**Background**

Builders of hydraulic machines stack size 10 valves on a subplate. They need to set the speed of a cylinder or motor separately for each direction. We want a double throttle check valve in sandwich form, clamped between the directional valve and the subplate. In each working line, A and B, it throttles the oil one way and lets it pass freely the other way. We expect to sell 5,000 a year. Our works has a foundry, presses, lathes, machining centres, grinding, moulding, welding, heat treatment and coating, and we buy from seal, spring, fastener and plastics suppliers.

**Goals**

- Each line is set separately with the stack's 8 mm hexagon key. Clockwise reduces the flow.
- At least four turns from shut to open, readable to a tenth of a turn.
- No more than 15 N·m on the key at full pressure. The setting stays put without a second tool.
- The same valve throttles oil going to the actuator or coming from it, with no extra parts.
- Free flow starts below 0.5 bar and loses no more than 15 bar at 120 L/min.
- Works cost no more than €70.

**Constraints**

- Faces to ISO 4401-05. From the middle of the bolt pattern: four M6 bolts on 46 x 54 mm; P at (-16.7, 0), A and B at (-1.6, ∓10.3), T at (9.5, ±23.8); ports 11.2 mm at most. P and T pass straight through.
- The bolts clamp with 13 kN each. The valve above brings its own seals; the subplate has none.
- Stack height 50 ±0.5 mm. Width no more than 80 mm, since stacks stand side by side. Length no more than 205 mm with the adjusters open. Mass no more than 3.3 kg.
- Working pressure 315 bar; pressure walls must not yield at twice that.
- An adjuster run to either end of its travel at full pressure must stay in and take no damage.
- Mineral oil, -20 to +80 °C, 10 to 800 mm²/s. Slight leakage when shut is acceptable.

**Design reasoning**

**What 315 bar does to an adjuster**

An adjuster reaches from the oil to the open air, so pressure tries to push it out. The force grows with the square of its seal diameter: a 16 mm seal gives 31.5 MPa x 201 mm² = 6.3 kN, a 20 mm seal 9.9 kN. That force sets the key torque, the thread load and the load on the outer stop. I therefore want the smallest spool that can still cover a useful channel.

**One spool per line, lying lengthwise**

A separate needle and check valve in each line is the obvious alternative. Side by side, a 9.5 mm and an 11 mm bore with three 3 mm walls need 29.5 mm. Between the tank port and the opposite bolt hole there are 25.4 mm. One above the other they fit, but each line then has a second bore to machine and close, which the €70 aim argues against. So one spool does both jobs: it is a gate across the channel in one direction and lifts out of the way in the other.

A unit measures 92.5 mm from the bottom of its bore to the tip of its open stem. That is too long to lie across an 80 mm width, so the two units lie end to end, one from each end of the body.

**Channel, spool and the tank port's wall**

The spool is 9.5 mm and the channel 8 mm. With a 7.5 mm tank port this leaves 3 mm of iron between spool bore and port. A 12 mm spool would leave 1.75 mm.

The price is oil speed. 120 L/min through 8 mm runs at 40 m/s. Fully open, the nose still stands 1.8 mm in the channel and leaves 83% of it clear, so the speed there is 48 m/s.

The spindle moves 10 mm. Shut, the land stands 1.8 mm past the channel, which covers the length tolerances. The first 0.9 turn therefore opens nothing. A 20 degree cone on the nose then opens the gap gradually.

**Making the oil hold and lift the spool**

A 2 mm drilling leads pressure from the upper half of the channel to the chamber behind the spool. In the throttled direction this presses the spool forward with up to 31.5 x 70.9 = 2.2 kN, until its head rests on a wire ring in the spindle. The spindle alone then sets the gap.

A second 2 mm drilling joins the lower half of the channel to a pocket ahead of the nose. Returning oil can push there even when the throttle is shut. The spool slides back 10 mm into the hollow spindle and the spring brings it back. The spring's rate is 81,500 x 0.6⁴ / (8 x 6.8³ x 9) = 0.47 N/mm. Pressed in by 4.5 mm it gives 2.1 N, or 0.3 bar on the spool.

A ring gallery round the spool would balance the sideways pressure, which near shut reaches 31.5 x 50.3 = 1.6 kN. It needs a core or a recessing cut in each line. I leave it out for cost: at a friction of 0.1 the side force resists with 0.16 kN, against up to 2.2 kN of oil force along the spool.

**A thread that needs no locknut**

The spindle's collar carries an M27 x 2 thread. Its lead angle is 1.4 degrees, far below the friction angle, so pressure can't turn it. The squeezed O-ring adds drag. A locknut would need a second tool.

At a friction of 0.12 the thread's closing torque at 315 bar is 6.3 kN x (0.32 + 0.12 x 12.85 / 0.866) mm = 13 N·m. Five turns give the 10 mm travel, and each turn shows or hides one groove on the stem.

Inward, the spindle stops on a shoulder in the body. Outward, the collar meets a 5 mm plate, held to the end face by four M5 screws. That plate is also the dial, with ten ticks read against a dot on the spindle, so one stamping does two jobs.

**Turning the valve over**

The port pattern is symmetrical end to end. If the body is turned over about its cross axis, the throttled direction reverses. O-ring recesses in the lower face would prevent this, since they would end up against the upper valve's own rings. Both faces stay plain, and a loose 1.5 mm seal plate holds the five port rings underneath. Squeezed from 2 to 1.5 mm, they are compressed 25%. With all five at 315 bar, the 15.6 mm holes push the faces apart with 30 kN; the bolts hold 52 kN.

**Materials and processes at 5,000 a year**

- **Body:** ductile iron, sand cast solid with 1 degree of draft, then machined. The 40 mm end bosses matter: a full-width body would add about 0.64 kg and reach 3.7 kg. A steel bar blank would weigh about 4 kg and need the bosses milled out. Faces are ground and spool bores honed, each running out into a 10 mm undercut.
- **Spindles:** 42CrMo4 bar, turned, with a broached socket.
- **Spools:** 100Cr6, turned, hardened and ground. The fit leaves 5 to 12.5 µm a side.
- **Wire rings and springs:** coiled spring steel.
- **Scale plates and seal plate:** stamped, from 42CrMo4 and hard spring strip. The scale plates are stamped soft, their screw holes drilled, and then quenched and tempered to yield at 700 MPa or more.
- **Bought:** FKM O-rings, PTFE back-up rings and M5 x 12 socket head screws of class 8.8.

**Order of assembly**

1. Fit the back-up ring and O-ring to the spindle, then drop in the spring.
2. Press the spool in to its stop and push the wire ring along its neck into the groove. When the spool returns, its 10 mm keeper fills the ring and locks it.
3. Grease the thread and screw the unit into the body. The coned bore floor guides the nose.
4. Fit the scale plate with four screws. Repeat at the other end.
5. Add the seal plate and port rings.

**Check against the brief**

- **Key and direction:** met; 8 mm socket, right-hand thread, clockwise closes.
- **Turns and reading:** met; five turns, of which 4.1 open the gap, and ten ticks.
- **Torque:** to be tested. The greased thread takes 13 N·m at a friction of 0.12; the seal's drag comes on top, and at 0.14 the thread alone reaches 15. If the test exceeds that, the thread must shrink: M24 x 2 takes 12 at 0.12.
- **Setting stays put:** met against pressure; vibration to be tested.
- **Throttling to or from the actuator:** met by turning the valve over.
- **Free flow from below 0.5 bar:** not yet shown. 0.3 bar lifts the spool, and from the shut setting the land clears the channel at 0.4, or 0.45 with a side friction of 0.1. The spring presses with 2.9 N there; its drawing must limit that to 3.2 N, which makes 0.49 bar. Spring tolerance and cold, thick oil to be tested.
- **15 bar at 120 L/min:** to be tested. One velocity head at the nose is already 10 bar. Should the loss exceed 15, the spool's lift must grow by 1.8 mm to take the nose out of the channel.
- **Cost:** not costed; it must be worked out against the €70 before release. The solid casting, the single spool per line, the missing gallery and the double-duty plate serve it.
- **Ports and bolts:** met; on the standard's positions, largest port 10 mm (limit 11.2), P and T straight through.
- **Size and mass:** met; 50 mm high, ±0.3 by the body's general tolerance (limit ±0.5), 70 wide (80), 188 long with both spindles open (205), 3.0 kg (3.3).
- **Walls at twice 315 bar:** met by calculation. The spool bore, taken as a tube with a 3 mm wall, sees 69 MPa at 315 bar, and the 3 mm between the two pockets 66 MPa. The iron yields at about 320 MPa. The spindle's thinnest wall, 1.1 mm under the seal groove, sees 175 MPa; its steel yields at about 700. A pressure test must confirm it.
- **Run to either end at full pressure:** met inward, where 15 N·m presses the shoulder with at most 5.3 kN on 240 mm², or 22 MPa; outward not yet shown. The plate then takes 6.3 kN, and a full 15 N·m pull raises that to about 9 kN (friction 0.10 at thread and plate). With prying I estimate up to 6 kN on each screw: an M3 would break at 4, the M5 yields at 9. The plate is bent across its hole by 4.5 kN x (14 - 7.8) mm = 28 N·m. Over the two 10 x 5 mm sections beside the hole that makes 340 MPa, and about 490 at the hole's edge; the steel yields at 700. Two stamped ticks notch the stretched face along these sections, which the sum leaves out: the ticks must be printed instead. A 2.5 mm plate would see four times as much. Before release, the screws and plate must be shown by test to take the 9 kN undamaged: once they give way, the key can unscrew the spindle until the oil shoots it out. Until then the spindle must stay half a turn short of the plate whenever there is pressure, as play in the thread lets the oil alone press it there; if it did, screws and plate are renewed with the pressure off.
- **Oil and temperature:** FKM and PTFE suit them; sealing at -20 °C to be tested. The flow tests must span 10 to 800 mm²/s.

The spool seals by its fit alone, so the valve leaks slightly when shut and can't hold a load. Contact pressure at the wire ring is high, an estimated 1,100 MPa locally, and also needs a test; if the spindle's groove dents, it must be hardened.

design.py (build123d, millimetres) builds the pieces and their assembly, and ends with product, the parts list, where each made piece names the folder of its shop programs. Its other words: bodies: what moves as one, the first standing still; joins: how the copies of a body hold; joints: a tree, each at 0 in the pose drawn; holds_by: the pair that keeps a setting, or hand, or load; flexible: thin and springy; stops: copies that meet at the end of a range; springs: their two ends; order: each copy with the way it comes from, and how far; show: about six seconds of the product at work; stands: false if it is held, hung or bolted down; mounted: what a wall, door or bench holds; part_of: the larger machine; yearly: how many are made in a year; spec: the ratings, loads, sizes and flows of such a product; tolerances: datums, sizes and fits that matter, by piece.

FILE: design.py
"""Double throttle check valve, sandwich plate, size 10: 315 bar, 120 L/min."""
from math import cos, pi, radians, sin, sqrt, tan

from build123d import *


# Mounting faces to ISO 4401-05-04 (NG10), from the middle of the bolt pattern
BOLT_GRID, BOLT_HOLE = (46, 54), 6.6
CHANNEL_X, CHANNEL_Y, CHANNEL_D = -1.6, 10.3, 8
TANK_X, TANK_Y, TANK_D = 9.5, 23.8, 7.5
PORTS = {  # x, y, diameter
    "P": (-16.7, 0, 10),
    "A": (CHANNEL_X, -CHANNEL_Y, CHANNEL_D),
    "B": (CHANNEL_X, CHANNEL_Y, CHANNEL_D),
    "TA": (TANK_X, -TANK_Y, TANK_D),
    "TB": (TANK_X, TANK_Y, TANK_D),
}

# Body
HEIGHT, LENGTH = 48.5, 152
BLOCK_W, BLOCK_L, BLOCK_X, BLOCK_R = 69, 88, -0.5, 3
BOSS_W, BOSS_R, AXIS_X = 40, 7, -2
DRAFT = 1  # both ways from a parting at half height
SWELL = HEIGHT / 2 * tan(radians(DRAFT))
EDGE = 0.4

# Stepped bore in each end, depths from the end face
THREAD_D, PITCH, THREAD_DEPTH = 27, 2, 22  # ISO 261 M27x2: one stem groove a turn
CORE_D, CORE_DEPTH = THREAD_D - PITCH, 25
SEAL_BORE, SEAL_DEPTH = 16, 44  # 315 bar push the spindle out with 6.3 kN
SPOOL_BORE, SPOOL_DEPTH = 9.5, 71.5  # leaves a wall of 3 to the tank port
POCKET_D, POCKET_DEPTH = 10, 74.5  # an undercut, in which the hone runs out
LEAD, SPOOL_LEAD, LEAD_ANGLE = 0.5, 0.8, 30
LEAD_L, SPOOL_LEAD_L = (lead / tan(radians(LEAD_ANGLE)) for lead in (LEAD, SPOOL_LEAD))
# The seal bore's floor is the cone of a 140 degree drill, and funnels the spool into its bore
CONE_ANGLE = 20
CONE_SLOPE = tan(radians(CONE_ANGLE))
FUNNEL_R = SPOOL_BORE / 2 + SPOOL_LEAD
FUNNEL_DEPTH = SEAL_DEPTH + (SEAL_BORE / 2 - FUNNEL_R) * CONE_SLOPE

# Pilot drillings to the spool's spring side and nose; each starts square on a drill's cone, at this radius
PILOT_D, BREAK_THROUGH = 2, 0.6
SPRING_PILOT_R, NOSE_PILOT_R = 6.8, 2

# Spindle, heights from its inner end
SPINDLE_L, STEM_D, STEM_L, STEM_CHAMFER = 51.5, 18, 18, 0.5
MARKS, MARK_W, MARK_DEPTH = 6, 0.5, 0.4
SOCKET_AF, SOCKET_MOUTH = 8.05, 9.6  # takes an ISO 2936 key of 8
SOCKET_DEPTH, SOCKET_DRILL, SOCKET_DRILL_DEPTH = 8, 8.2, 10
DOT_D, DOT_DEPTH, DOT_R, DOT_ANGLE = 2, 1, 7, -108
PISTON_D, PISTON_L = SEAL_BORE - 0.03, 18.5
RELIEF_D, COLLAR_L = 24.4, 9
COLLAR_TOP = SPINDLE_L - STEM_L
COLLAR_CHAMFER = (THREAD_D - RELIEF_D) / 2
GLAND_D, GLAND_Z, GLAND_W = 13.2, 1.5, 3.8  # ISO 3601-2, for a cord of 1.8 and one back-up ring
HEAD_BORE, HEAD_BORE_DEPTH, MOUTH_D = 11, 24, 12.4
MOUTH_L = (MOUTH_D - HEAD_BORE) / 2 / tan(radians(LEAD_ANGLE))
SPRING_BORE, SPRING_BORE_DEPTH = 8, 33

# Seals and spring
SPINDLE_ORING, PORT_ORING = (13, 1.8), (12, 2)
BACKUP_W, SCARF_W = 1.4, 0.3
SPRING_D, SPRING_WIRE, SPRING_COILS, SPRING_FREE = 7.4, 0.6, 9, 23.5  # 2.1 N: opens at 0.3 bar

# The wire ring is bedded between a round groove in the spindle and a round seat under the spool's head,
# and the spool's keeper fills it, so that it can't close under load
RING_WIRE, RING_ARC, SEAT_R = 1, 320, 0.6
RING_GROOVE_D, RING_GROOVE_Z = 12.1, 7  # H9, gauged over balls
KEEPER_D, KEEPER_L = 10, 1.5
RING_D = (RING_GROOVE_D + KEEPER_D) / 2
RING_SHIFT = sqrt((SEAT_R - RING_WIRE / 2) ** 2 - (SEAT_R - (RING_D - KEEPER_D) / 2) ** 2)
RING_Z = RING_GROOVE_Z - RING_SHIFT

# Travels: five turns shut the throttle, and returning oil lifts the spool as far
TRAVEL, LIFT = CORE_DEPTH - (COLLAR_TOP - PISTON_L), 10
SHUT = 360 * TRAVEL / PITCH
SPRING_Z = HEAD_BORE_DEPTH - LIFT
SPRING_FITTED = SPRING_BORE_DEPTH - SPRING_Z

# Spool, heights from its nose; the cone meters, and the land shuts 1.8 past the channel
LAND_D, LAND_L = SPOOL_BORE - 0.01, 19
NOSE_L, NOSE_ANGLE, NOSE_CHAMFER = 2, 20, 0.5
NOSE_D = LAND_D - 2 * (NOSE_L - NOSE_CHAMFER) * tan(radians(NOSE_ANGLE))
BALANCE_Z, BALANCE_W, BALANCE_DEPTH = (15, 17), 1, 0.4
NECK_D, NECK_R = 8, 1
HEAD_D, HEAD_TOP = HEAD_BORE - 0.1, 44
SPIGOT_D, SPIGOT_R, SPOOL_L = 5.4, 0.5, 46
VENT_D, VENT_DEPTH, CROSS_D, VENT_Z = 2.5, 16.5, 2, 31
SPOOL_Z = SPRING_Z - HEAD_TOP
SEAT_Z = RING_Z - RING_SHIFT - SPOOL_Z
NECK_FOOT, NECK_TOP = LAND_L + (LAND_D - NECK_D) / 2, SEAT_Z - KEEPER_L - (KEEPER_D - NECK_D) / 2

# Scale plate, which is also the spindle's outer stop and takes 9 kN, and its ISO 4762 M5 screws
PLATE_W, PLATE_H, PLATE_T, PLATE_R, PLATE_HOLE = 39, 39, 5, 3, 19
TICKS, TICK_START, TICK_R = 10, 90, 11.5
TICK_L, TICK_W, TICK_DEPTH = 2, 0.6, 0.25
SCREW_GRID, SCREW_HOLE = (28, 28), 5.5
SCREW_D, SCREW_PITCH, SCREW_L = 5, 0.8, 12
SCREW_HEAD_D, SCREW_HEAD_H, SCREW_KEY, SCREW_KEY_DEPTH = 8.5, 5, 4, 2.5
SCREW_ANGLES = (-10, 55, 0, 45)
TAP_DEPTH, TAP_DRILL_DEPTH = 9, 12

# Seal plate under the body; its holes grip the port O-rings
SEAL_PLATE_W, SEAL_PLATE_L, SEAL_PLATE_T, SEAL_PLATE_R, SEAL_HOLE = 64, 76, 1.5, 4, 15.6


def grid(size):
    """The four corners of a hole pattern about its middle."""
    return [(i * size[0] / 2, j * size[1] / 2) for i in (-1, 1) for j in (-1, 1)]


def drill_point(d, angle=118):
    return d / 2 / tan(radians(angle / 2))


def drilled(d, depth):
    """Half section of a blind hole that ends in the drill's point."""
    return [(0, 0), (d / 2, 0), (d / 2, -depth), (0, -depth - drill_point(d))]


def turned(section):
    """A half section of (radius, z) revolved about z."""
    with BuildPart() as solid:
        with BuildSketch(Plane.XZ):
            with BuildLine():
                Polyline(section, close=True)
            make_face()
        revolve(axis=Axis.Z)
    return solid.part


def circle_at(part, z):
    """The innermost round edge at that height."""
    return part.edges().filter_by_position(Axis.Z, z - 0.01, z + 0.01).sort_by(SortBy.RADIUS)[0]


def end_face(side):
    """The body's end A (-1) or B (1), with z pointing out and y up."""
    return Plane((AXIS_X, side * LENGTH / 2, 0), x_dir=(-side, 0, 0), z_dir=(0, side, 0))


def casting(stock=0):
    """The block and its two bosses, with stock on both faces and both ends."""
    with BuildPart() as blank:
        with BuildSketch() as parting:
            with Locations((BLOCK_X, 0)):
                RectangleRounded(BLOCK_W + 2 * SWELL, BLOCK_L + 2 * SWELL, BLOCK_R + SWELL)
            with Locations((AXIS_X, 0)):
                Rectangle(BOSS_W + 2 * SWELL, LENGTH + 2 * stock + 4 * SWELL)
            roots = parting.vertices().sort_by_distance((AXIS_X, 0, 0))[:4]
            fillet(roots, BOSS_R - SWELL)
        extrude(amount=HEIGHT / 2 + stock, both=True, taper=DRAFT)
    return blank.part


def nose_pilot(side):
    """Axis and depth of the drilling from the channel's lower mouth to the middle of the pocket."""
    pocket = Vector(CHANNEL_X, side * (LENGTH - SPOOL_DEPTH - POCKET_DEPTH) / 2, -POCKET_D / 2)
    way = Vector(0, 0, 1).rotate(Axis.X, side * CONE_ANGLE)
    length = (CHANNEL_Y - NOSE_PILOT_R - abs(pocket.Y)) / sin(radians(CONE_ANGLE))
    return Axis(pocket - way * length, way), round(length + BREAK_THROUGH, 1)


def spring_pilot(side):
    """Axis and depth of the drilling that rises from the seal bore's floor to the channel's upper half."""
    floor = LENGTH / 2 - SEAL_DEPTH - (SEAL_BORE / 2 - SPRING_PILOT_R) * CONE_SLOPE
    way = Vector(0, -side, 0).rotate(Axis.X, -side * CONE_ANGLE)
    length = (floor - CHANNEL_Y) / cos(radians(CONE_ANGLE))
    return Axis((AXIS_X, side * floor, SPRING_PILOT_R), way), round(length)


def make_body():
    blank = casting()
    stepped_bore = turned([
        (0, 0), (THREAD_D / 2, 0), (THREAD_D / 2, -THREAD_DEPTH),
        (CORE_D / 2, -THREAD_DEPTH), (CORE_D / 2, -CORE_DEPTH),
        (SEAL_BORE / 2 + LEAD, -CORE_DEPTH), (SEAL_BORE / 2, -CORE_DEPTH - LEAD_L), (SEAL_BORE / 2, -SEAL_DEPTH),
        (FUNNEL_R, -FUNNEL_DEPTH), (SPOOL_BORE / 2, -FUNNEL_DEPTH - SPOOL_LEAD_L), (SPOOL_BORE / 2, -SPOOL_DEPTH),
        (POCKET_D / 2, -SPOOL_DEPTH), (POCKET_D / 2, -POCKET_DEPTH), (0, -POCKET_DEPTH)])
    tap_drill = turned(drilled(SCREW_D - SCREW_PITCH, TAP_DRILL_DEPTH))
    with BuildPart() as body:
        add(blank)
        # Faced ends, and broken edges round the four machined faces
        Box(2 * BLOCK_W, LENGTH, 2 * HEIGHT, mode=Mode.INTERSECT)
        chamfer((body.faces().filter_by(Axis.Z) + body.faces().filter_by(Axis.Y)).edges(), EDGE)
        # Bolt holes and ports
        with Locations(grid(BOLT_GRID)):
            Hole(BOLT_HOLE / 2)
        for x, y, d in PORTS.values():
            with Locations((x, y)):
                Hole(d / 2)
        for side in (-1, 1):
            with Locations(end_face(side)):
                add(stepped_bore, mode=Mode.SUBTRACT)
                with Locations(grid(SCREW_GRID)):
                    add(tap_drill, mode=Mode.SUBTRACT)
                    Hole(SCREW_D / 2, TAP_DEPTH)
            for axis, depth in (spring_pilot(side), nose_pilot(side)):
                with BuildSketch(Plane(axis.position, z_dir=axis.direction)):
                    Circle(PILOT_D / 2)
                extrude(amount=depth, mode=Mode.SUBTRACT)
    return body.part


def make_spindle():
    outside = turned([
        (0, 0), (PISTON_D / 2 - LEAD, 0), (PISTON_D / 2, LEAD_L), (PISTON_D / 2, PISTON_L),
        (RELIEF_D / 2, PISTON_L), (RELIEF_D / 2, COLLAR_TOP - COLLAR_L),
        (THREAD_D / 2, COLLAR_TOP - COLLAR_L + COLLAR_CHAMFER), (THREAD_D / 2, COLLAR_TOP - COLLAR_CHAMFER),
        (RELIEF_D / 2, COLLAR_TOP), (STEM_D / 2, COLLAR_TOP),
        (STEM_D / 2, SPINDLE_L - STEM_CHAMFER), (STEM_D / 2 - STEM_CHAMFER, SPINDLE_L), (0, SPINDLE_L)])
    bore = turned([
        (0, 0), (MOUTH_D / 2, 0), (HEAD_BORE / 2, MOUTH_L), (HEAD_BORE / 2, HEAD_BORE_DEPTH),
        (SPRING_BORE / 2, HEAD_BORE_DEPTH), (SPRING_BORE / 2, SPRING_BORE_DEPTH), (0, SPRING_BORE_DEPTH)])
    socket_drill = turned(drilled(SOCKET_DRILL, SOCKET_DRILL_DEPTH))
    dot = turned(drilled(DOT_D, DOT_DEPTH))
    with BuildPart() as spindle:
        add(outside)
        add(bore, mode=Mode.SUBTRACT)
        # Grooves for the seal, for the wire ring, and one for each turn on the stem
        with BuildSketch(Plane.XZ):
            with Locations((GLAND_D / 2, GLAND_Z)):
                Rectangle(SEAL_BORE - GLAND_D, GLAND_W, align=Align.MIN)
            with Locations((RING_GROOVE_D / 2 - SEAT_R, RING_GROOVE_Z)):
                Circle(SEAT_R)
            with Locations([(STEM_D / 2, SPINDLE_L - PITCH * n) for n in range(1, MARKS + 1)]):
                Rectangle(2 * MARK_DEPTH, MARK_W, align=(Align.CENTER, Align.MAX))
        revolve(axis=Axis.Z, mode=Mode.SUBTRACT)
        # Countersunk key socket and index dot
        with BuildSketch(Plane.XY.offset(SPINDLE_L)):
            RegularPolygon(SOCKET_AF / 2, 6, major_radius=False)
        extrude(amount=-SOCKET_DEPTH, mode=Mode.SUBTRACT)
        with Locations((0, 0, SPINDLE_L)):
            add(socket_drill, mode=Mode.SUBTRACT)
            CounterSinkHole(SOCKET_DRILL / 2, SOCKET_MOUTH / 2, SOCKET_DEPTH, 90)
            with PolarLocations(DOT_R, 1, DOT_ANGLE):
                add(dot, mode=Mode.SUBTRACT)
    return spindle.part


def make_spool():
    outside = turned([
        (0, 0), (NOSE_D / 2 - NOSE_CHAMFER, 0), (NOSE_D / 2, NOSE_CHAMFER), (LAND_D / 2, NOSE_L), (LAND_D / 2, LAND_L),
        (NECK_D / 2, NECK_FOOT), (NECK_D / 2, NECK_TOP), (KEEPER_D / 2, SEAT_Z - KEEPER_L), (KEEPER_D / 2, SEAT_Z),
        (HEAD_D / 2, SEAT_Z), (HEAD_D / 2, HEAD_TOP - EDGE), (HEAD_D / 2 - EDGE, HEAD_TOP),
        (SPIGOT_D / 2, HEAD_TOP), (SPIGOT_D / 2, SPOOL_L - EDGE), (SPIGOT_D / 2 - EDGE, SPOOL_L), (0, SPOOL_L)])
    vent = turned(drilled(VENT_D, VENT_DEPTH))
    with BuildPart() as spool:
        add(outside)
        fillet([circle_at(spool, NECK_FOOT), circle_at(spool, NECK_TOP)], NECK_R)
        fillet(circle_at(spool, HEAD_TOP), SPIGOT_R)
        # The wire ring's seat, and grooves that even out the pressure round the land's tail, clear of the channel
        with BuildSketch(Plane.XZ):
            with Locations((KEEPER_D / 2 + SEAT_R, SEAT_Z)):
                Circle(SEAT_R)
            with Locations([(LAND_D / 2 - BALANCE_DEPTH, z) for z in BALANCE_Z]):
                Rectangle(BALANCE_W, BALANCE_W, align=Align.MIN)
        revolve(axis=Axis.Z, mode=Mode.SUBTRACT)
        # The spring chamber breathes through the head
        with Locations((0, 0, SPOOL_L)):
            add(vent, mode=Mode.SUBTRACT)
        with Locations(Location((0, 0, VENT_Z), (0, 90, 0))):
            Hole(CROSS_D / 2)
    return spool.part


def make_spring():
    with BuildPart() as spring:
        with BuildSketch():
            Circle(SPRING_D / 2)
            Circle(SPRING_D / 2 - SPRING_WIRE, mode=Mode.SUBTRACT)
        extrude(amount=SPRING_FITTED)
    return spring.part


def make_wire_ring():
    with BuildPart() as ring:
        with BuildSketch(Plane.XZ):
            with Locations((RING_D / 2, 0)):
                Circle(RING_WIRE / 2)
        revolve(axis=Axis.Z, revolution_arc=RING_ARC)
    return ring.part


def make_scale_plate():
    with BuildPart() as plate:
        with BuildSketch():
            RectangleRounded(PLATE_W, PLATE_H, PLATE_R)
            Circle(PLATE_HOLE / 2, mode=Mode.SUBTRACT)
            with Locations(grid(SCREW_GRID)):
                Circle(SCREW_HOLE / 2, mode=Mode.SUBTRACT)
        extrude(amount=PLATE_T)
        with BuildSketch(Plane.XY.offset(PLATE_T)):
            with PolarLocations(TICK_R, TICKS, TICK_START):
                SlotCenterToCenter(TICK_L, TICK_W)
        extrude(amount=-TICK_DEPTH, taper=45, mode=Mode.SUBTRACT)
    return plate.part


def make_seal_plate():
    with BuildPart() as plate:
        with BuildSketch():
            RectangleRounded(SEAL_PLATE_W, SEAL_PLATE_L, SEAL_PLATE_R)
            with Locations(grid(BOLT_GRID)):
                Circle(BOLT_HOLE / 2, mode=Mode.SUBTRACT)
            with Locations([(x, y) for x, y, _ in PORTS.values()]):
                Circle(SEAL_HOLE / 2, mode=Mode.SUBTRACT)
        extrude(amount=SEAL_PLATE_T)
    return plate.part


def make_oring(bore, cord):
    with BuildPart() as ring:
        Torus((bore + cord) / 2, cord / 2)
    return ring.part


def make_backup_ring():
    with BuildPart() as ring:
        with BuildSketch():
            Circle(SEAL_BORE / 2)
            Circle(GLAND_D / 2, mode=Mode.SUBTRACT)
        extrude(amount=BACKUP_W)
        # The scarf cut lets it open over the spindle
        with Locations((GLAND_D / 2, 0, BACKUP_W / 2)):
            Box(GLAND_D / 2, SCARF_W, GLAND_D / 2, rotation=(45, 0, 0), mode=Mode.SUBTRACT)
    return ring.part


def make_plate_screw():
    with BuildPart() as screw:
        with BuildSketch():
            Circle(SCREW_HEAD_D / 2)
        extrude(amount=SCREW_HEAD_H)
        fillet(screw.edges().sort_by(Axis.Z)[-1], EDGE)
        with BuildSketch(Plane.XY.offset(SCREW_HEAD_H)):
            RegularPolygon(SCREW_KEY / 2, 6, major_radius=False)
        extrude(amount=-SCREW_KEY_DEPTH, mode=Mode.SUBTRACT)
        with BuildSketch():
            Circle(SCREW_D / 2)
        extrude(amount=-SCREW_L)
    return screw.part


# The body lies on its seal plate with both spindles fully open; end B repeats end A
AXIS_Z, SPINDLE_TURN = SEAL_PLATE_T + HEIGHT / 2, 30
BODY_AT = Pos(0, 0, AXIS_Z)
ENDS = [BODY_AT * end_face(side).location for side in (-1, 1)]
UNITS = [end * Pos(0, 0, -COLLAR_TOP) * Rot(0, 0, SPINDLE_TURN) for end in ENDS]
SCREWS = [end * Pos(x, y, PLATE_T) * Rot(0, 0, a) for end in ENDS for (x, y), a in zip(grid(SCREW_GRID), SCREW_ANGLES)]
BACKUP_Z = GLAND_Z + GLAND_W - BACKUP_W

if __name__ == "__main__":
    spindle, spool, spring, wire_ring = make_spindle(), make_spool(), make_spring(), make_wire_ring()
    scale_plate, plate_screw, backup_ring = make_scale_plate(), make_plate_screw(), make_backup_ring()
    spindle_oring, port_oring = make_oring(*SPINDLE_ORING), make_oring(*PORT_ORING)
    assembly = Compound(children=[
        BODY_AT * make_body(),  # Body-1
        *[unit * spindle for unit in UNITS],  # Spindle
        *[unit * Pos(0, 0, SPOOL_Z) * spool for unit in UNITS],  # Spool
        *[unit * Pos(0, 0, SPRING_Z) * spring for unit in UNITS],  # Spring
        *[unit * Pos(0, 0, RING_Z) * wire_ring for unit in UNITS],  # Wire ring
        *[unit * Pos(0, 0, BACKUP_Z - SPINDLE_ORING[1] / 2) * spindle_oring for unit in UNITS],  # Spindle O-ring
        *[unit * Pos(0, 0, BACKUP_Z) * backup_ring for unit in UNITS],  # Back-up ring
        *[end * scale_plate for end in ENDS],  # Scale plate
        *[place * plate_screw for place in SCREWS],  # Plate screw
        Location() * make_seal_plate(),  # Seal plate-1
        *[Pos(x, y, PORT_ORING[1] / 2) * port_oring for x, y, _ in PORTS.values()],  # Port O-ring
    ])

BAR = 315
KEY_TORQUE = 15  # N m: a hand's full force on the short key; at 315 bar the greased thread takes 11 to 13
KEY_THRUST = 2800  # N: what that pull adds to the oil's thrust at the outer stop
SPINDLE_THRUST, SPOOL_THRUST = (round(BAR / 10 * pi * bore**2 / 4) for bore in (SEAL_BORE, SPOOL_BORE))
LINES = (("A", 1, -1), ("B", 2, 1))  # working line, number of its copies, its end of the body
PORT_RINGS = [f"Port O-ring-{n + 1}" for n in range(len(PORTS))]


def on_axis(n, z):
    """A point of unit n's axis, z from the spindle's inner end."""
    return list((UNITS[n - 1] * Pos(0, 0, z)).position)


def in_bore(side, depth, radius=0):
    """A point of the body's stepped bore, at a depth from that end."""
    return list(end_face(side).from_local_coords((radius, 0, -depth)))


def flow(port, upward=False, **settings):
    """Oil through one port, from mouth to mouth."""
    x, y, _ = PORTS[port]
    top, bottom = [x, y, SEAL_PLATE_T + HEIGHT - 2], [x, y, SEAL_PLATE_T + 2]
    inlet, outlet = (bottom, top) if upward else (top, bottom)
    return {"of": "mineral oil", "bar": BAR, "in": inlet, "out": outlet, **settings}


def unit_steps(line, n, side):
    """A throttle unit is built aside, screwed in with MoS2 grease on its thread, and shut in by its scale plate."""
    outside, inside = [0, side, 0], [0, -side, 0]
    return [
        {"group": f"unit {line}", "steps": [
            {"put": [f"Spindle-{n}"]},
            {"put": [f"Back-up ring-{n}"], "from": inside, "travel": 15},
            {"put": [f"Spindle O-ring-{n}"], "from": inside, "travel": 15},
            {"put": [f"Spring-{n}"], "from": inside, "travel": 40},
            {"put": [f"Spool-{n}"], "from": inside, "travel": 20},
            # With the spool pressed in, a sleeve pushes the split ring over the land and along the neck to its groove
            {"put": [f"Wire ring-{n}"], "in_place": "opened"}]},
        # The unit slides in until its collar meets the thread, and is then screwed in
        {"put": [f"@unit {line}"], "from": outside, "travel": 70},
        {"put": [f"Scale plate-{n}"], "from": outside, "travel": 20},
        {"put": [f"Plate screw-{4 * n - k}" for k in range(4)], "from": outside, "travel": 25}]


product = {
    "name": "Hydraulic double throttle check sandwich valve, size 10",
    "yearly": 5000,
    "part_of": "hydraulic valve stack",
    "stands": False,
    # The stack's four M6 bolts, not part of the valve, clamp both; unbolted, the seal plate is loose
    "mounted": ["Body-1", "Seal plate-1"],
    "pieces": {
        # GJS-500-7; only sides and ends are painted, the ground faces and the bores stay bare
        "Body": {"folder": "body", "material": "ductile iron", "finish": "#42595a paint",
                 "threads": [{"male": False, "d": THREAD_D, "pitch": PITCH, "from": [AXIS_X, side * LENGTH / 2, 0],
                              "to": [AXIS_X, side * (LENGTH / 2 - THREAD_DEPTH), 0]} for side in (-1, 1)]},
        # Bar quenched and tempered as sold, about 30 HRC
        "Spindle": {"folder": "spindle", "material": "alloy steel 42CrMo4", "finish": "blackened steel",
                    "threads": [{"male": True, "d": THREAD_D, "pitch": PITCH,
                                 "from": [0, 0, COLLAR_TOP - COLLAR_L], "to": [0, 0, COLLAR_TOP]}]},
        "Spool": {"folder": "spool", "material": "bearing steel 100Cr6", "finish": "steel"},
        "Spring": {"folder": "spring", "material": "spring steel", "finish": "steel"},
        "Wire ring": {"folder": "wire_ring", "material": "spring steel", "finish": "steel", "flexible": True},
        # Quenched and tempered after stamping, about 30 HRC
        "Scale plate": {"folder": "scale_plate", "material": "alloy steel 42CrMo4", "finish": "zinc steel"},
        "Seal plate": {"folder": "seal_plate", "material": "spring steel", "finish": "blackened steel"},
        # O-rings are drawn round; fitted, they are squeezed 22% on the spindle and 25% at the ports
        "Spindle O-ring": {"bought": "ORING 13x1.8", "material": "rubber FKM"},
        "Port O-ring": {"bought": "ORING 12x2", "material": "rubber FKM"},
        "Back-up ring": {"bought": "scarf-cut PTFE back-up ring 13.2 x 16 x 1.4", "material": "PTFE",
                         "finish": "white plastic", "flexible": True},
        "Plate screw": {"bought": "ISO4762 M5x12 hexagon socket head screw, class 8.8, thread lock", "material": "steel", "finish": "zinc steel",
                        "threads": [{"male": True, "d": SCREW_D, "pitch": SCREW_PITCH,
                                     "from": [0, 0, 0], "to": [0, 0, -SCREW_L]}]},
    },
    "bodies": {
        "frame": ["Body-1"],
        **{f"spindle {line}": [f"{piece}-{n}" for piece in ("Spindle", "Wire ring", "Spindle O-ring", "Back-up ring", "Spring")]
           for line, n, _ in LINES},
        **{f"spool {line}": [f"Spool-{n}"] for line, n, _ in LINES}},
    "joins": [
        *[[f"Wire ring-{n}", f"Spindle-{n}", "snap"] for _, n, _ in LINES],
        # The port rings cling in their holes by their own spring, until the stack shuts them in
        *[[ring, "Seal plate-1", "press"] for ring in PORT_RINGS]],
    "joints": [joint for line, n, side in LINES for joint in (
        {"name": f"set {line}", "type": "screw", "on": "frame", "moves": f"spindle {line}",
         "at": on_axis(n, COLLAR_TOP), "axis": [0, -side, 0], "pitch": PITCH, "range": [0, SHUT],
         # The self-locking thread holds the setting against pressure, the seal's drag against shaking
         "holds_by": [f"Spindle O-ring-{n}", "Body-1"]},
        # Returning oil lifts the spool and the spring closes it; it is also free to turn
        {"name": f"check {line}", "type": "slide", "on": f"spindle {line}", "moves": f"spool {line}",
         "at": on_axis(n, SPRING_Z), "axis": [0, side, 0], "range": [0, LIFT], "holds_by": "load"})],
    "stops": [stop for line, n, _ in LINES for stop in (
        {"joint": f"set {line}", "at": 0, "between": [f"Spindle-{n}", f"Scale plate-{n}"]},
        {"joint": f"set {line}", "at": SHUT, "between": [f"Spindle-{n}", "Body-1"]},
        {"joint": f"check {line}", "at": 0, "between": [f"Spool-{n}", f"Wire ring-{n}"]},
        {"joint": f"check {line}", "at": LIFT, "between": [f"Spool-{n}", f"Spindle-{n}"]})],
    "springs": [{"copy": f"Spring-{n}", "from": [f"spool {line}", on_axis(n, SPRING_Z)],
                 "to": [f"spindle {line}", on_axis(n, SPRING_BORE_DEPTH)]} for line, n, _ in LINES],
    "order": [
        {"put": ["Body-1"]},
        *[step for line in LINES for step in unit_steps(*line)],
        {"put": ["Seal plate-1"], "from": [0, 0, -1], "travel": 20},
        {"put": PORT_RINGS, "from": [0, 0, -1], "travel": 10}],
    "show": [
        {"move": {"set A": SHUT, "set B": SHUT / 2}, "seconds": 2.5},
        {"move": {"check A": LIFT}, "seconds": 0.6},
        {"move": {"check A": 0, "check B": LIFT}, "seconds": 0.6},
        {"move": {"check B": 0}, "seconds": 0.4},
        {"move": {"set A": 0, "set B": 0}, "seconds": 2.5}],
    "tolerances": {
        "Body": {"general": "ISO 2768-mK", "datums": [[0, 0, -HEIGHT / 2]], "features": [
            *[{"at": [0, 0, z], "place": 0.02, "ra": 0.4} for z in (HEIGHT / 2, -HEIGHT / 2)],
            *[feature for side in (-1, 1) for feature in (
                {"at": in_bore(side, SEAL_DEPTH + 5), "d": SPOOL_BORE, "size": "H6", "position": 0.02, "ra": 0.2},
                {"at": in_bore(side, SEAL_DEPTH - 5), "d": SEAL_BORE, "size": "H7", "position": 0.02, "ra": 0.8},
                {"at": in_bore(side, CORE_DEPTH, CORE_D / 2 - 1), "place": 0.1},
                {"at": in_bore(side, POCKET_DEPTH), "place": 0.1},
                {"at": [CHANNEL_X, side * CHANNEL_Y, HEIGHT / 2 - 2], "d": CHANNEL_D, "position": 0.2},
                {"at": [TANK_X, side * TANK_Y, 0], "d": TANK_D, "position": 0.2})]]},
        "Spindle": {"general": "ISO 2768-fH", "datums": [[PISTON_D / 2, 0, PISTON_L - 5], [RELIEF_D / 2 - 1, 0, PISTON_L]], "features": [
            {"at": [PISTON_D / 2, 0, PISTON_L - 5], "size": "h7", "ra": 0.8},
            {"at": [GLAND_D / 2, 0, GLAND_Z + GLAND_W / 2], "size": "h9", "position": 0.05, "ra": 1.6},
            {"at": [THREAD_D / 2, 0, COLLAR_TOP - COLLAR_L / 2], "position": 0.05},
            {"at": [HEAD_BORE / 2, 0, SPRING_Z], "size": "H8", "position": 0.02, "ra": 0.8},
            {"at": [MOUTH_D / 2 + LEAD, 0, 0], "place": 0.1}]},
        "Spool": {"general": "ISO 2768-fH", "datums": [[LAND_D / 2, 0, LAND_L / 2]], "features": [
            {"at": [LAND_D / 2, 0, LAND_L / 2], "size": "h5", "ra": 0.2},
            {"at": [KEEPER_D / 2, 0, SEAT_Z - KEEPER_L / 2], "size": "h7", "position": 0.02, "ra": 0.4},
            {"at": [HEAD_D / 2, 0, HEAD_TOP - 2], "size": "h7", "position": 0.02, "ra": 0.4}]}},
    "spec": {
        "size": [round(BLOCK_W + 2 * SWELL), LENGTH + 2 * STEM_L, HEIGHT + SEAL_PLATE_T],
        "grams": 3000,
        "celsius": [-20, 80],
        "mates": [["Body-1", "NG10 subplate"], ["Body-1", "NG10 valve"]],
        "loads": [
            *[{"in": copy, "bar": BAR} for copy in ("Body-1", "Spindle-1", "Spindle-2")],
            *[{"joint": f"set {line}", "newton_metres": KEY_TORQUE} for line in "AB"],
            *[{"on": f"Scale plate-{n}", "newtons": SPINDLE_THRUST + KEY_THRUST, "way": [0, side, 0], "at": on_axis(n, COLLAR_TOP)}
              for _, n, side in LINES],
            *[{"joint": f"check {line}", "newtons": SPOOL_THRUST} for line in "AB"]],
        "flows": [
            *[flow(port, bore=TANK_D - 0.5) for port in ("P", "TA", "TB")],
            *[flow(line, open={f"set {line}": 0}, shut={f"set {line}": SHUT}, bore=6) for line in "AB"],
            *[flow(line, upward=True, open={f"set {line}": SHUT, f"check {line}": LIFT},
                   shut={f"set {line}": SHUT, f"check {line}": 0}, bore=6) for line in "AB"]],
    },
}
